**Wall paint roller, 18 cm**

**Who and why**
- For decorators and home owners who paint smooth and lightly textured indoor walls with water-based paint.
- They want one roller that reaches high walls, rests on the bucket and takes a new sleeve in seconds.

**Targets**
- 300,000 a year, at a works cost of €1.80 or less.
- Whole roller within 350 × 230 × 80 mm, for our tray and carton, and 360 g or less.
- Takes 50 N anywhere along the sleeve without a lasting bend.
- The handle stays on under a pull of 300 N.
- The sleeve comes off by hand, without tools, at 20 to 60 N, new or after a year.
- No hard part touches the wall at 50 N, and the ends leave no tracks.
- Secure in a wet hand; paint must not run onto the fingers.
- Rinsed in water and stored damp without rusting.

**Must fit**
- Trade-standard 18 cm sleeve: 180 mm of paint-carrying length, within 2 mm.
- Trade-standard axle for slide-on spare sleeves: 8 mm, within 0.1 mm.
- Push-on extension poles: conical tips of 18 to 21 mm that widen by 2 mm in 45 mm, entering at least 45 mm.
- Bucket rims up to 7 mm thick.
- A 5 mm nail, for storage.

**Our shop**
- We make painting tools, with our own plastics and wire shops.
- The wire former can flatten a wire's end, but can't pinch a stop or cut barbs into it.
- We have no continuous sleeve line: sleeves are covered one at a time.

# The design

**What 50 N does to the frame**

The worst push is square to the frame's plane, at the free end of the sleeve. There it stands 90 mm off the handle's axis, so it twists the handle with 50 × 90 = 4.5 Nm as well as bending the frame. The pull of 300 N on the handle is a separate case. So is the pull that takes the sleeve off.

**One leg or two**

A fork that holds both ends of the sleeve would bend less. But it needs a second side of about 173 mm of wire, which at 0.39 g/mm adds 68 g. That takes an estimated 315 g to 383 g, over the limit, and the fork blocks a slide-on sleeve. I take one rod, bent three times in one plane: stem, slanting cross leg, side leg and axle.

The standard axle sets the wire at 8 mm. The outer corner of the frame lies 205 mm from a load at the sleeve's far end. Taken wholly as bending, 50 × 205 = 10.25 Nm on a section modulus of 50.3 mm³ gives 204 MPa. Wahl's factor for twisted wire, 1.48 in such tight bends, raises that to 302 MPa at most. S355 steel yields at 355 MPa. Zinc plating after forming also covers the cut tip, and costs less than stainless wire.

All bends share a 14 mm centre-line radius, 1.75 wire diameters, so one bending tool serves. The side leg passes 9.5 mm outside the near cap.

**Holding the sleeve without a stop on the axle**

A stop pinched into the axle would be usual, but our former can't make one. So friction holds the sleeve. An acetal clamp bush with a slit jaw, 7.6 mm in the bore, springs open by 0.4 mm on the rod. I estimate that it presses with about 255 N, which at a friction of 0.18 gives a pull-off force near 46 N. Samples must confirm this.

If the jaw turned with the sleeve, that friction at 4 mm radius would cost 46 × 4 / 34 = 5 N of drag at the pile, and would wear the jaw. So the clamp bush stands still, and the near cap turns on its 12.5 mm journal with 0.3 mm of clearance.

At the far end an acetal end bush turns with the cap on the rod's tip. Its bore is blind: the tip meets a small pip on the floor, which sets how far the sleeve goes on. A funnel, 21 mm wide inside, catches the tip.

**One cap for both ends**

Moulding a bearing into each cap would need two different large caps. The cost aim speaks for one cap tool and two small bushes. The PP cap has a 57 mm flange, a skirt pressed into the core and a hub with four snap fingers, which hold either bush. Its 19 mm recess narrows in a cone that guides the rod into the clamp bush. Two barb rings on the skirt, 0.8 mm over the core's bore, resist the pull.

**Pile, core and the wall**

For smooth and lightly textured walls I choose a 7 mm polyester microfibre pile. On a common 44 mm core it would fill 202 cm³; on a 54 mm core it fills 241 cm³, a fifth more, and the roller is still only 68 mm across. The cap's flange stands just 1.5 mm proud of the core, so the pile can give 5.5 mm before plastic meets the wall.

The core is extruded PP tube with a 1.5 mm wall, sawn to 180 mm. Cloth strip is wound round it in five turns with butted edges, and fused to the softened surface. This suits covering sleeves singly. Each end is then bevelled at 30 degrees over 6 mm, so that it doesn't print a track.

**A handle that can't be pressed on**

A finished handle could be pressed onto small barbs, but the former only flattens. It stamps the rod's end into two upright fins, 15.7 mm across and 3.2 mm thick, and the PP body is moulded over them. Where the fins stand out beyond the wire, they offer 3.2 × 7.7 = 25 mm² against a pull: 300 N gives 12 MPa. Against the twist they bear over 24 mm of length: 6 × 4,500 / (24 × 15.7²) = 4.6 MPa. PP yields at about 30 MPa, so both are moderate for a short load.

The body is hollow. Four ribs in its rear bore form a cone that narrows from 23 to 17.5 mm, so one socket takes all the poles. A closed floor keeps paint from coming through to the rear.

The front opens into a C-shaped head, 46 mm wide and 32 mm high. Its top is the thumb rest, its underside the bucket hook, and its back stops the hand from sliding forward. A separate hook would be one more piece to make and fit. A slot, 14.5 × 11 mm, near the rear takes the nail. A plain 5 mm nail's head is about 10 mm across, so a 6.5 mm slot, wide enough for the shank, would stop it by 3.5 mm.

For a wet hand, a second shot of soft TPE, 1.5 mm thick, covers barrel and head. It ends at steps where the mould steel can shut, and stays about 3 mm clear of the nail slot for the same reason. The mould needs a slide for the socket and two for the hook.

**Assembly**

Form and plate the rod, mould the body over it, then the grip over the body. Wind, fuse, trim and bevel the pile on its core. Snap the clamp bush into one cap and the end bush into the other, and press both caps into the core. Push the sleeve onto the axle until it stops, and spin it. No pieces are bought in; wire, tube, cloth and granules are.

**Check against the brief**

The model doesn't yet have the changes named below: its jaw, for one, still has no spring ring.

- Size: met, 315 × 200.5 × 68 mm of 350 × 230 × 80 mm.
- Mass: about 315 g (limit 360 g), of which the rod is 170 g (430 mm × 50.3 mm² × 7.85 g/cm³); an estimate, to be weighed.
- 50 N along the sleeve: met for the rod, at 302 MPa or less of 355 MPa; the plastic handle and bearings are to be tested.
- 300 N on the handle: 12 MPa on the fins, with the stem held; to be tested. Pulled against the sleeve instead, the frame would bend for good.
- Pull-off of 20 to 60 N: near 46 N when new, by estimate, but **missed at the extremes**. The acetal may lose half its grip in a year, and a loose bore on a slippery rod could then fall to about 9 N. A tight bore on a rough rod could reach about 80 N. Before release, a stainless spring ring, one more piece to make and fit, must press the jaw in place of the acetal's own spring. Its force, and the roughness allowed on the rod, must be found on new and aged samples.
- No hard contact: 5.5 mm of pile to spare; pile squeeze at 50 N and tracks to be tested.
- Wet grip, and paint kept off the fingers: to be tested.
- Rust: to be tested.
- Sleeve and axle: 180 mm of pile (183 mm over the caps) and 8 mm, as drawn. Tolerances must still be set, to keep the pile within 2 mm and the plated wire within 0.1 mm. The pile is at full height over 168 mm.
- Poles: depth met, with 45 mm asked. A 21 mm tip wedges 50 mm deep, an 18 mm tip at 71 mm. Small cones touch only at their tips and may rock, with about 2 mm of play nearer the mouth; the ribs must be reshaped to steady them.
- Bucket rim: a 7 mm rim enters, with 7.7 mm at the narrowest part of the hook's straight gap. The sleeve then leans on the bucket's wall and tilts the handle by about 13 degrees (30 mm in 130 mm). So tilted, a 7 mm rim jams before it reaches the hook's back; the gap must be widened, and the hold tested.
- Nail: met. A 10 mm head passes through the 11 mm slot with 1 mm to spare. With the slot's end resting on the 5 mm shank, the head reaches (10 - 5) / 2 = 2.5 mm behind the edge. The wide slot weakens the socket's mouth, which must be tested with a wedged pole.
- Cost: not costed; it must be worked out against €1.80. One cap moulding, plain bearings, PP and plated wire serve it.
- 300,000 a year: not shown; the time to cover sleeves one at a time decides it, and must be found.

I accept two other weak spots. The 54 mm core isn't the common size, so bare cores and caps don't interchange with others. A 7 mm pile carries less paint than the longer ones for rough walls. Two more stay open. The near bearing has no seal, only narrow gaps, and needs one if drying paint jams it. At the loose end of the joint's scatter the caps' barbs keep only about 0.4 mm of bite; they must be enlarged, or the core's bore held closer, until they outlast the pull-off force.

design.py (build123d, millimetres) builds the pieces and their assembly, and ends with product, the parts list, where each made piece names the folder of its shop programs. Its other words: bodies: what moves as one, the first standing still; joins: how the copies of a body hold; joints: a tree, each at 0 in the pose drawn; holds_by: the pair that keeps a setting, or hand, or load; lifted: off the floor for this move; flexible: thin and springy; stops: copies that meet at the end of a range; rolls: how it runs on the floor; order: each copy with the way it comes from, and how far; show: about six seconds of the product at work; comes_out: pulls right out; along: threaded on before the wire is fixed; yearly: how many are made in a year; spec: the ratings, loads, sizes and flows of such a product.

FILE: design.py
"""Wall paint roller, 18 cm: a push-on pile sleeve on a bent rod, with a two-shot handle."""
from functools import cache
from math import asin, degrees, radians, tan

from build123d import *


# Frame rod: the axle lies along y through the origin, the stem along x
ROD_D = 8  # the standard axle of 8 mm push-on sleeves
BEND_R = 14
STEM_X = -95  # corner of stem and cross leg
SIDE_X, SIDE_Y = -63, -105  # corner of cross leg and side leg
TIP_Y, TIP_CHAMFER = 72, 1.5  # the tip lies in the end bush
FIN_L, FIN_W, FIN_T, FIN_RUN, FIN_EDGE = 24, 15.7, 3.2, 9.6, 0.1  # the end is stamped into two upright fins, which lock it in the handle

# Handle: x runs from its rear face
REAR_X = -281
REAR_R, HEAD_X = 17, 128
BARREL = ((0, REAR_R), (48, 16.5), (96, 14.5), (144, 11.5))  # (x, radius), ending inside the head
RIM_L, RIM_ROUND, MOUTH = 3.5, 2, 0.4
HEAD_R, HEAD_L, HEAD_W = 15, 27.5, 46
REST_WALL, HOOK_WALL = 4.5, 3.3  # the thumb rest is thicker than the hook
HEAD_FLARE, HEAD_TAPER = 4, 7  # degrees
CORNER_R, EDGE_R, BORDER, BLEND_R = 9, 1.5, 2.2, 7
SLOT_X, SLOT_L, SLOT_W, SLOT_ROUND, TONGUE_W = 20, 14.5, 11, 0.8, 18  # the slot passes the head of a 5 mm nail, about 10 across
SKIN, BARREL_WALL = 1.5, 2.5  # the soft grip and the wall beneath it
POLE = ((7, 23), (50, 21), (75, 17.5))  # (x, diameter) over the socket's ribs, which wedge push-on pole cones with tips of 18 to 21
RIBS, RIB_T, RIB_FROM = 4, 1, 4
SEAT_X, BOSS_TO, WALL, CUP_D = 94, 135, 2.2, 17.5  # rod boss and the cored cup round it
DRAFT, CORE_DRAFT, RIB_DRAFT, ROOT_R = 1, 0.6, 0.5, 0.5  # draft in degrees and inside corners of the mouldings

# Sleeve
SLEEVE_L, PILE_H = 180, 7
BEVELS = ((6, 30), (0.5, 86))  # each end of the pile is bevelled, and cut off at the core: distance from the end, angle to the axis
TURNS, SEAM = 5, 0.05  # the pile strip is wound right-handed
CORE_D, CORE_WALL = 54, 1.5  # nearly as large as the caps, whose rims stay under the pressed pile

# End cap: z runs inward from its outer face; the far one is the same moulding, open in the centre
FLANGE_D, CAP_WALL = 57, 1.5
RING_D, RING_DEPTH, RECESS_D = 25, 0.5, 19
RECESS_L, CONE_TO = 10, 16  # the recess ends in a cone that leads the rod in
SKIRT_L, SKIRT_T, PRESS = 18, 1.3, 0.1  # the skirt is a light press fit in the core
BARBS, BARB_L, BARB_BITE = (6, 11), 3, 0.8  # two barb rings, so much larger than the core's bore
HUB_L, LIP_L, LIP_LAND = 38, 2, 0.6
FINGERS, FINGER_L, SLIT = 4, 12, 1.5  # the hub ends in snap fingers
LEAN = 0.2  # draft over the height of a wall
WEBS, WEB_T, WEB_L = 4, 0.9, 22  # gussets on the hub; they leave the skirt free to give

# Clamp bush in the near cap and end bush in the far one, with z as in the cap
BUSH_FROM, JOURNAL_D, BUSH_D, STOP_D, STOP_T = 17, 12.5, 11, 15.5, 1.5
TAPER_L, JAW_L, JAW_D = 40, 18, 10  # the slit tube narrows slowly to a thin, springy jaw, which spares the slit's root
JAW_BITE, SLIP = 0.4, 0.2  # the jaw's bore is smaller than the rod, and slides on it at about 45 N; the journal's is larger
FUNNEL_D, FUNNEL_TO, PIP_D, PIP_H = 24, 50, 3, 0.4  # of the end bush
PLAY, END_PLAY = 0.3, 0.6  # of the bearings

PILE_R, CORE_BORE = CORE_D / 2 + PILE_H, CORE_D - 2 * CORE_WALL
LEAD = SLEEVE_L / TURNS
LIP_Z, HUB_D = HUB_L - LIP_L, JOURNAL_D + PLAY
CAP_Y = SLEEVE_L / 2 + CAP_WALL
SLIT_FROM = HUB_L + 3 * STOP_T
JAW_TO = SLIT_FROM + TAPER_L + JAW_L
HEAD_WALL = (REST_WALL + HOOK_WALL) / 2
CUP_X = SEAT_X + FIN_L
ON_ROD = Pos(-(SEAT_X + BOSS_TO) / 2, 0, 0)  # the handle's origin is the middle of the buried rod, toward which it shrinks
ROD_PATH = [(REAR_X + SEAT_X, 0), (STEM_X, 0), (SIDE_X, SIDE_Y), (0, SIDE_Y), (0, TIP_Y)]
TILT = degrees(asin((PILE_R - REAR_R) / -(REAR_X + RIM_ROUND)))


@cache
def make_rod():
    fin_x = ROD_PATH[0][0] + FIN_L
    with BuildPart() as rod:
        with BuildSketch(Plane.YZ.offset(fin_x)) as fins:
            RectangleRounded(FIN_T, FIN_W, FIN_EDGE)
        with BuildSketch(Plane.YZ.offset(fin_x + FIN_RUN)):  # the run-out ends in the die's faint mark
            RectangleRounded(ROD_D + FIN_EDGE, ROD_D + FIN_EDGE, ROD_D / 2)
        loft()
        extrude(fins.sketch, -FIN_L)
        with BuildLine():
            FilletPolyline((fin_x + FIN_RUN, 0), *ROD_PATH[1:], radius=BEND_R)
        with BuildSketch(Plane.YZ.offset(fin_x + FIN_RUN)):
            Circle(ROD_D / 2)
        sweep()
        chamfer(rod.faces().sort_by(Axis.Y)[-1].edges(), TIP_CHAMFER)
    return rod.part


def head_prism(inset, drop=0):
    """The head from the side: a U that opens toward the sleeve, thumb rest above and bucket hook below."""
    with BuildPart() as prism:
        with BuildSketch(Plane.XZ):
            with BuildLine():
                back = CenterArc((HEAD_X + HEAD_R, -drop), HEAD_R - inset, 90 + HEAD_FLARE, 180 - 2 * HEAD_FLARE)
                rest = PolarLine(back @ 0, HEAD_L, HEAD_FLARE)
                hook = PolarLine(back @ 1, HEAD_L, -HEAD_FLARE)
                Line(rest @ 1, hook @ 1)
            make_face()
        extrude(amount=HEAD_W, both=True)
    return prism.part


def head_plan(inset, draft):
    """The head from above, drafted up and down; it reaches back past the whole barrel."""
    front, half, slope = HEAD_X + HEAD_L - inset, HEAD_W / 2 - inset, tan(radians(HEAD_TAPER))
    rear_half, front_half = half + (HEAD_X + HEAD_L) * slope, half - (front - HEAD_X) * slope
    with BuildPart() as plan:
        with BuildSketch() as outline:
            Polygon((-HEAD_L, -rear_half), (front, -front_half), (front, front_half), (-HEAD_L, rear_half), align=None)
            fillet(outline.vertices().group_by(Axis.X)[-1], CORNER_R - inset)
        extrude(amount=HEAD_W / 2, taper=draft, both=True)
    return plan.part


def handle_form(inset):
    """Barrel and head, blended into each other."""
    with BuildPart() as form:
        for x, r in BARREL:
            with BuildSketch(Plane.YZ.offset(x)):
                Circle(r - inset)
        loft()
        add(head_prism(inset))
        fillet(form.edges(Select.NEW), BLEND_R + inset)
    return form.part


def hollow(grow=0):
    """The inside of the head. It runs back into the neck as a cup, which keeps the wall even"""
    with BuildPart() as room:
        with BuildSketch(Plane.YZ.offset(CUP_X - grow)):
            Circle((CUP_D + grow) / 2)
        extrude(amount=HEAD_L, taper=-CORE_DRAFT)
        add(head_prism(HEAD_WALL - grow, REST_WALL - HEAD_WALL))
        fillet(room.edges(Select.NEW), BLEND_R + HEAD_WALL - grow)
    return room.part


def handle_outside():
    """Body and grip together, still solid."""
    with BuildPart() as outside:
        add(handle_form(0))
        add(hollow(), mode=Mode.SUBTRACT)
        add(head_plan(0, DRAFT), mode=Mode.INTERSECT)
        fillet(outside.edges(Select.NEW), EDGE_R)
        fillet(outside.edges().sort_by(Axis.X)[0], RIM_ROUND)
    return outside.part


@cache
def skin_room():
    """All that lies over the body's sunk face, between the rear rim, the slot's tongue and the head's border."""
    with BuildPart() as room:
        add(head_plan(BORDER, -CORE_DRAFT))
        split(bisect_by=Plane.YZ.offset(RIM_L))
        with BuildSketch():
            SlotCenterPoint((0, 0), (SLOT_X + (SLOT_L - SLOT_W) / 2, 0), TONGUE_W)
        extrude(amount=HEAD_W / 2, taper=DRAFT, both=True, mode=Mode.SUBTRACT)
        add(handle_form(SKIN), mode=Mode.SUBTRACT)
    return room.part


def socket(play=0):
    """The pole socket, with lengthwise ribs; it runs on at both sides of the web that holds the fins"""
    depth = CUP_X - WALL - play
    (_, mouth_r), *bore = [(x, r - SKIN - BARREL_WALL - play) for x, r in BARREL]
    crest = [(RIB_FROM - play, mouth_r - LEAN), *((x, d / 2 - play) for x, d in POLE)]
    with BuildPart() as room:
        with BuildSketch():
            Polygon((0, 0), (0, mouth_r + MOUTH), (2 * MOUTH, mouth_r), *bore, (bore[-1][0], 0), align=None)
        revolve(axis=Axis.X)
        with BuildSketch(Plane.YZ.offset(RIB_FROM - play)), PolarLocations(REAR_R / 2, RIBS, 45):
            Rectangle(REAR_R * 2 / 3, RIB_T + 2 * play)
        extrude(amount=depth, taper=-RIB_DRAFT, mode=Mode.SUBTRACT)
        with BuildSketch():
            Polygon((RIB_FROM - play, 0), *crest, (depth, crest[-1][1] - 2 * LEAN), (depth, 0), align=None)
        revolve(axis=Axis.X)
        split(bisect_by=Plane.YZ.offset(depth), keep=Keep.BOTTOM)
        with BuildSketch(Plane.YZ.offset(SEAT_X - WALL - play)):
            Rectangle(FIN_T + 2 * (WALL + play), 2 * REAR_R)
        extrude(amount=FIN_L + WALL, taper=-CORE_DRAFT, mode=Mode.SUBTRACT)
    return room.part


def on_rod(part):
    """Either shot of the handle, about its own origin."""
    with BuildPart() as moved, Locations(ON_ROD):
        add(part)
    return moved.part


def make_body():
    with BuildPart() as body:
        add(handle_outside())
        add(skin_room(), mode=Mode.SUBTRACT)
        with BuildSketch(Plane.YZ.offset(BOSS_TO)):  # boss round the shank
            Circle(ROD_D / 2 + WALL)
        extrude(amount=CUP_X - BOSS_TO, taper=-CORE_DRAFT)
        with BuildSketch(Plane.YZ.offset(CUP_X)):  # web round the fins' run-out
            Rectangle(FIN_T + 2 * WALL, CUP_D + 1.5)
        extrude(amount=FIN_RUN - 1, taper=CORE_DRAFT)
        add([socket(), Pos(-REAR_X, 0, 0) * make_rod()], mode=Mode.SUBTRACT)
        with BuildSketch(), Locations((SLOT_X, 0)):  # hanging slot
            SlotOverall(SLOT_L, SLOT_W)
        extrude(amount=HEAD_W / 2, taper=-DRAFT, both=True, mode=Mode.SUBTRACT)
        fillet([e for e in body.edges(Select.NEW) if abs(e.center().Z) > REAR_R - SKIN], SLOT_ROUND)
    return on_rod(body.part)


def make_grip():
    with BuildPart() as grip:
        add(handle_form(0))
        add(skin_room(), mode=Mode.INTERSECT)
    return on_rod(grip.part)


def make_core():
    with BuildPart() as core:
        with BuildSketch():
            Circle(CORE_D / 2)
            Circle(CORE_BORE / 2, mode=Mode.SUBTRACT)
        extrude(amount=SLEEVE_L / 2, both=True)
    return core.part


def make_pile():
    """A strip of pile cloth, wound round the core with butted edges."""
    with BuildPart() as pile:
        with BuildSketch(Plane.XZ):
            with Locations((CORE_D / 2, 0)):
                Rectangle(PILE_H, SLEEVE_L / 2, align=Align.MIN)
            for length, angle in BEVELS:
                Polygon((PILE_R, SLEEVE_L / 2 - length), (PILE_R, SLEEVE_L / 2), (PILE_R - length * tan(radians(angle)), SLEEVE_L / 2), align=None, mode=Mode.SUBTRACT)
        revolve(axis=Axis.Z)
        mirror(about=Plane.XY)
        seam = Face.make_surface_from_curves(*(Edge.make_helix(LEAD, LEAD, r) for r in (CORE_D / 2 - 1, PILE_R + 1)))
        with Locations([(0, 0, k * LEAD - SLEEVE_L / 2) for k in range(-1, TURNS + 1)]):
            add(Solid.extrude(seam, (0, 0, SEAM)), mode=Mode.SUBTRACT)
    return pile.part


def hub_bore():
    """(r, z) through the cap: recess, cone and bearing."""
    return [(RECESS_D / 2 + LEAN, RING_DEPTH), (RECESS_D / 2, RECESS_L), (HUB_D / 2 + LEAN, CONE_TO), (HUB_D / 2, LIP_Z)]


@cache
def make_cap():
    recess_r, hub_r, lip_r, skirt_r = RECESS_D / 2, HUB_D / 2, (BUSH_D + PLAY) / 2, (CORE_BORE + PRESS) / 2
    inner_r, floor = skirt_r - SKIRT_T, CAP_WALL + RING_DEPTH
    with BuildPart() as cap:
        with BuildSketch(Plane.XY.offset(CAP_WALL)), PolarLocations(skirt_r / 2, WEBS, 45):
            Rectangle(skirt_r - HUB_D / 2, WEB_T + LEAN)
        extrude(amount=WEB_L, taper=RIB_DRAFT)
        with BuildSketch(Plane.XZ):  # the webs' outline
            Polygon((recess_r + 1, CAP_WALL), (inner_r - 3, CAP_WALL), (hub_r + 1, WEB_L), (hub_r + 1, CONE_TO), (recess_r + 1, RECESS_L), align=None)
        revolve(axis=Axis.Z, mode=Mode.INTERSECT)
        with BuildSketch(Plane.XZ) as section:
            Polygon((RING_D / 2, RING_DEPTH), (RING_D / 2 + LEAN, 0), (FLANGE_D / 2, 0), (FLANGE_D / 2, CAP_WALL - LEAN),  # face and flange
                    (skirt_r, CAP_WALL), (skirt_r, SKIRT_L - BARB_L), (skirt_r - SKIRT_T / 3, SKIRT_L), (inner_r, SKIRT_L), (inner_r - LEAN, floor),  # skirt with its lead-in
                    (recess_r + CAP_WALL + LEAN, floor), (recess_r + CAP_WALL, RECESS_L + ROOT_R), (hub_r + CAP_WALL + LEAN, CONE_TO + ROOT_R), (hub_r + CAP_WALL - LEAN, HUB_L),  # hub
                    (hub_r, HUB_L), (lip_r, LIP_Z + LIP_LAND), (lip_r, LIP_Z), *reversed(hub_bore()), align=None)  # lip with its lead-in
            fillet(section.vertices().group_by(Axis.X)[-1].sort_by(Axis.Y)[0], ROOT_R)
            fillet(section.vertices().filter_by_position(Axis.Y, floor, floor), ROOT_R)
            for z in BARBS:
                Polygon((skirt_r, z), ((CORE_BORE + BARB_BITE) / 2, z + LEAN), (skirt_r, z + BARB_L), align=None)
        revolve(axis=Axis.Z)
        with BuildSketch(Plane.XY.offset(HUB_L - FINGER_L)), PolarLocations(hub_r, FINGERS):
            Rectangle(4 * CAP_WALL, SLIT)
        extrude(amount=FINGER_L, taper=-DRAFT, mode=Mode.SUBTRACT)
    return cap.part


def bush_outside(journal_d, stop_play):
    """(r, z) along either bush. Its nose enters the hub's fingers and its journal follows the hub's draft; the cap's lip drops in, with play, between journal and stop."""
    front, back = LIP_Z - END_PLAY / 2, HUB_L + stop_play
    return [(JOURNAL_D / 2, BUSH_FROM), (journal_d / 2 + LEAN, BUSH_FROM + 0.5), (journal_d / 2, front), (BUSH_D / 2, front),
            (BUSH_D / 2, back), (STOP_D / 2, back), (STOP_D / 2, back + STOP_T)]


def clamp_bore():
    """(r, z) through the clamp bush: mouth, journal, taper, jaw."""
    jaw_r, bore_r = (ROD_D - JAW_BITE) / 2, (ROD_D + SLIP) / 2
    return [(BUSH_D / 2, BUSH_FROM), (bore_r, BUSH_FROM + 3), (bore_r, SLIT_FROM), (jaw_r, SLIT_FROM + TAPER_L), (jaw_r, JAW_TO)]


def make_clamp_bush():
    """It grips the rod and stands still; the near cap turns on its journal."""
    outside = bush_outside(JOURNAL_D, END_PLAY / 2)
    with BuildPart() as bush:
        with BuildSketch(Plane.XZ) as section:
            Polygon(*outside, (BUSH_D / 2, outside[-1][1]), (BUSH_D / 2, SLIT_FROM), (JAW_D / 2, SLIT_FROM + TAPER_L), (JAW_D / 2, JAW_TO), *reversed(clamp_bore()), align=None)
            fillet(section.vertices().filter_by_position(Axis.X, BUSH_D / 2, BUSH_D / 2).sort_by(Axis.Y)[-2], ROOT_R)
        revolve(axis=Axis.Z)
        with BuildSketch(Plane.XZ), Locations((0, JAW_TO)):  # one slit with a round end
            SlotOverall(2 * (JAW_TO - SLIT_FROM), SLIT, rotation=90)
        extrude(amount=-BUSH_D, taper=-DRAFT, mode=Mode.SUBTRACT)
    return bush.part


def end_bore():
    """(r, z) through the end bush: the pip that the rod's tip meets, floor, bearing, funnel."""
    pip, bore_r = CAP_Y - TIP_Y - END_PLAY / 2, (ROD_D + PLAY) / 2
    return [(0, pip), (PIP_D / 2, pip), (PIP_D / 2 + PIP_H, pip - PIP_H), (bore_r, pip - PIP_H), (bore_r, HUB_L), (FUNNEL_D / 2 - STOP_T, FUNNEL_TO)]


def make_end_bush():
    """It plugs the far cap and turns with it on the rod's tip, which its floor stops."""
    with BuildPart() as bush:
        with BuildSketch(Plane.XZ):
            Polygon((0, BUSH_FROM), *bush_outside(HUB_D + PRESS, 0), (FUNNEL_D / 2, FUNNEL_TO), *reversed(end_bore()), align=None)
        revolve(axis=Axis.Z)
    return bush.part


LYING = Pos(0, 0, PILE_R) * Rot(0, -TILT, 0)
HANDLE = LYING * Pos(REAR_X, 0, 0) * ON_ROD.inverse()
NEAR, FAR = (LYING * Pos(0, side * CAP_Y, 0) * Rot(side * 90, 0, 0) for side in (-1, 1))

if __name__ == "__main__":
    assembly = Compound(children=[
        LYING * make_rod(),  # Frame rod-1
        HANDLE * make_body(),  # Handle body-1
        HANDLE * make_grip(),  # Soft grip-1
        LYING * Rot(90, 0, 0) * make_core(),  # Core tube-1
        LYING * Rot(90, 0, 0) * make_pile(),  # Pile cover-1
        *[end * make_cap() for end in (NEAR, FAR)],  # End cap
        NEAR * make_clamp_bush(),  # Clamp bush-1
        FAR * make_end_bush(),  # End bush-1
    ])

AXLE = {"at": [0, 0, PILE_R], "axis": [0, 1, 0]}
REARWARD = Vector(-1, 0, 0).rotate(Axis.Y, -TILT)
PUSH_HOME, PULL_OFF = -END_PLAY / 2, TIP_Y + CAP_Y + 5  # from the end bush on the rod's tip to clear of the tip
product = {
    "name": "Paint roller, 18 cm",
    "yearly": 300000,
    "pieces": {
        "Frame rod": {"folder": "frame_rod", "material": "structural steel S355", "finish": "zinc steel"},
        "Handle body": {"folder": "handle_body", "material": "PP", "finish": "#b4b4b0 plastic"},
        "Soft grip": {"folder": "soft_grip", "material": "TPE", "finish": "#2e3136 plastic"},
        "Core tube": {"folder": "core_tube", "material": "PP", "finish": "grey plastic"},
        "Pile cover": {"folder": "pile_cover", "material": "fabric", "finish": "white fabric"},
        "End cap": {"folder": "end_cap", "material": "PP", "finish": "#46484c plastic", "flexible": True},  # its snap fingers and its thin skirt spring
        "Clamp bush": {"folder": "clamp_bush", "material": "acetal (POM)", "finish": "black plastic", "flexible": True},  # its slit jaw springs
        "End bush": {"folder": "end_bush", "material": "acetal (POM)", "finish": "black plastic"},
    },
    "bodies": {
        "frame": ["Frame rod-1", "Handle body-1", "Soft grip-1"],
        "clamp": ["Clamp bush-1"],
        "sleeve": ["Core tube-1", "Pile cover-1", "End cap-1", "End cap-2", "End bush-1"],
    },
    "joins": [
        ["Handle body-1", "Frame rod-1", "overmould"],  # pressing it on needs small barbed fins, and the wire former only flattens
        ["Soft grip-1", "Handle body-1", "overmould"],
        ["Pile cover-1", "Core tube-1", "weld"],  # the core's melted face soaks into the backing, which doesn't melt
        ["End cap-1", "Core tube-1", "press"],
        ["End cap-2", "Core tube-1", "press"],
        ["End bush-1", "End cap-2", "snap"],
    ],
    "joints": [
        {"name": "pull", "type": "slide", "on": "frame", "moves": "clamp", **AXLE, "range": [PUSH_HOME, PULL_OFF], "comes_out": True, "lifted": True,
         "holds_by": ["Clamp bush-1", "Frame rod-1"]},
        {"name": "spin", "type": "hinge", "on": "clamp", "moves": "sleeve", **AXLE},
    ],
    "stops": [{"joint": "pull", "at": PUSH_HOME, "between": ["End bush-1", "Frame rod-1"]}],
    "order": [
        {"put": ["Frame rod-1"]},
        {"put": ["Handle body-1"], "from": REARWARD, "travel": 70},  # moulded in place
        {"put": ["Soft grip-1"], "from": [0, 0, 1], "travel": 40},  # moulded in place
        # the clamp bush snaps past its cap's fingers too; the cap turns on it, so that snap isn't among the joins
        {"group": "near bearing", "steps": [{"put": ["End cap-1"]}, {"put": ["Clamp bush-1"], "from": [0, 1, 0], "travel": 25}]},
        {"group": "far bearing", "steps": [{"put": ["End cap-2"]}, {"put": ["End bush-1"], "from": [0, -1, 0], "travel": 25}]},
        {"group": "sleeve", "steps": [
            {"put": ["Core tube-1"]},
            {"put": ["Pile cover-1"], "along": "Core tube-1"},  # wound straight onto the hot core, and bevelled there
            {"put": ["@near bearing"], "from": [0, -1, 0], "travel": 105},
            {"put": ["@far bearing"], "from": [0, 1, 0], "travel": 55}]},
        {"put": ["@sleeve"], "from": [0, 1, 0], "travel": PULL_OFF},
    ],
    "rolls": {"along": [1, 0, 0], "wheels": [["spin", "Pile cover-1"]]},
    "show": [{"move": {"roll": 250}, "seconds": 2}, {"move": {"roll": 0}, "seconds": 2},
             {"move": {"pull": PULL_OFF}, "seconds": 1.2}, {"move": {"pull": 0}, "seconds": 1.2}],
    "spec": {"size": [315, 200, 68], "loads": [
        {"on": "Core tube-1", "newtons": 50, "way": [0, 0, 1], "at": [0, 0, PILE_R]},  # pressed on the wall
        {"on": "End cap-2", "newtons": 50, "way": [0, 0, 1], "at": [0, SLEEVE_L / 2, PILE_R]},  # the same on one end, which twists the handle
        {"on": "Frame rod-1", "newtons": 60, "way": [0, 1, 0], "at": [0, 0, PILE_R]},  # pulling the sleeve off
        {"on": "Handle body-1", "newtons": 300, "way": REARWARD, "at": (LYING * Pos(REAR_X + SEAT_X, 0, 0)).position}]},  # pull on the handle
}
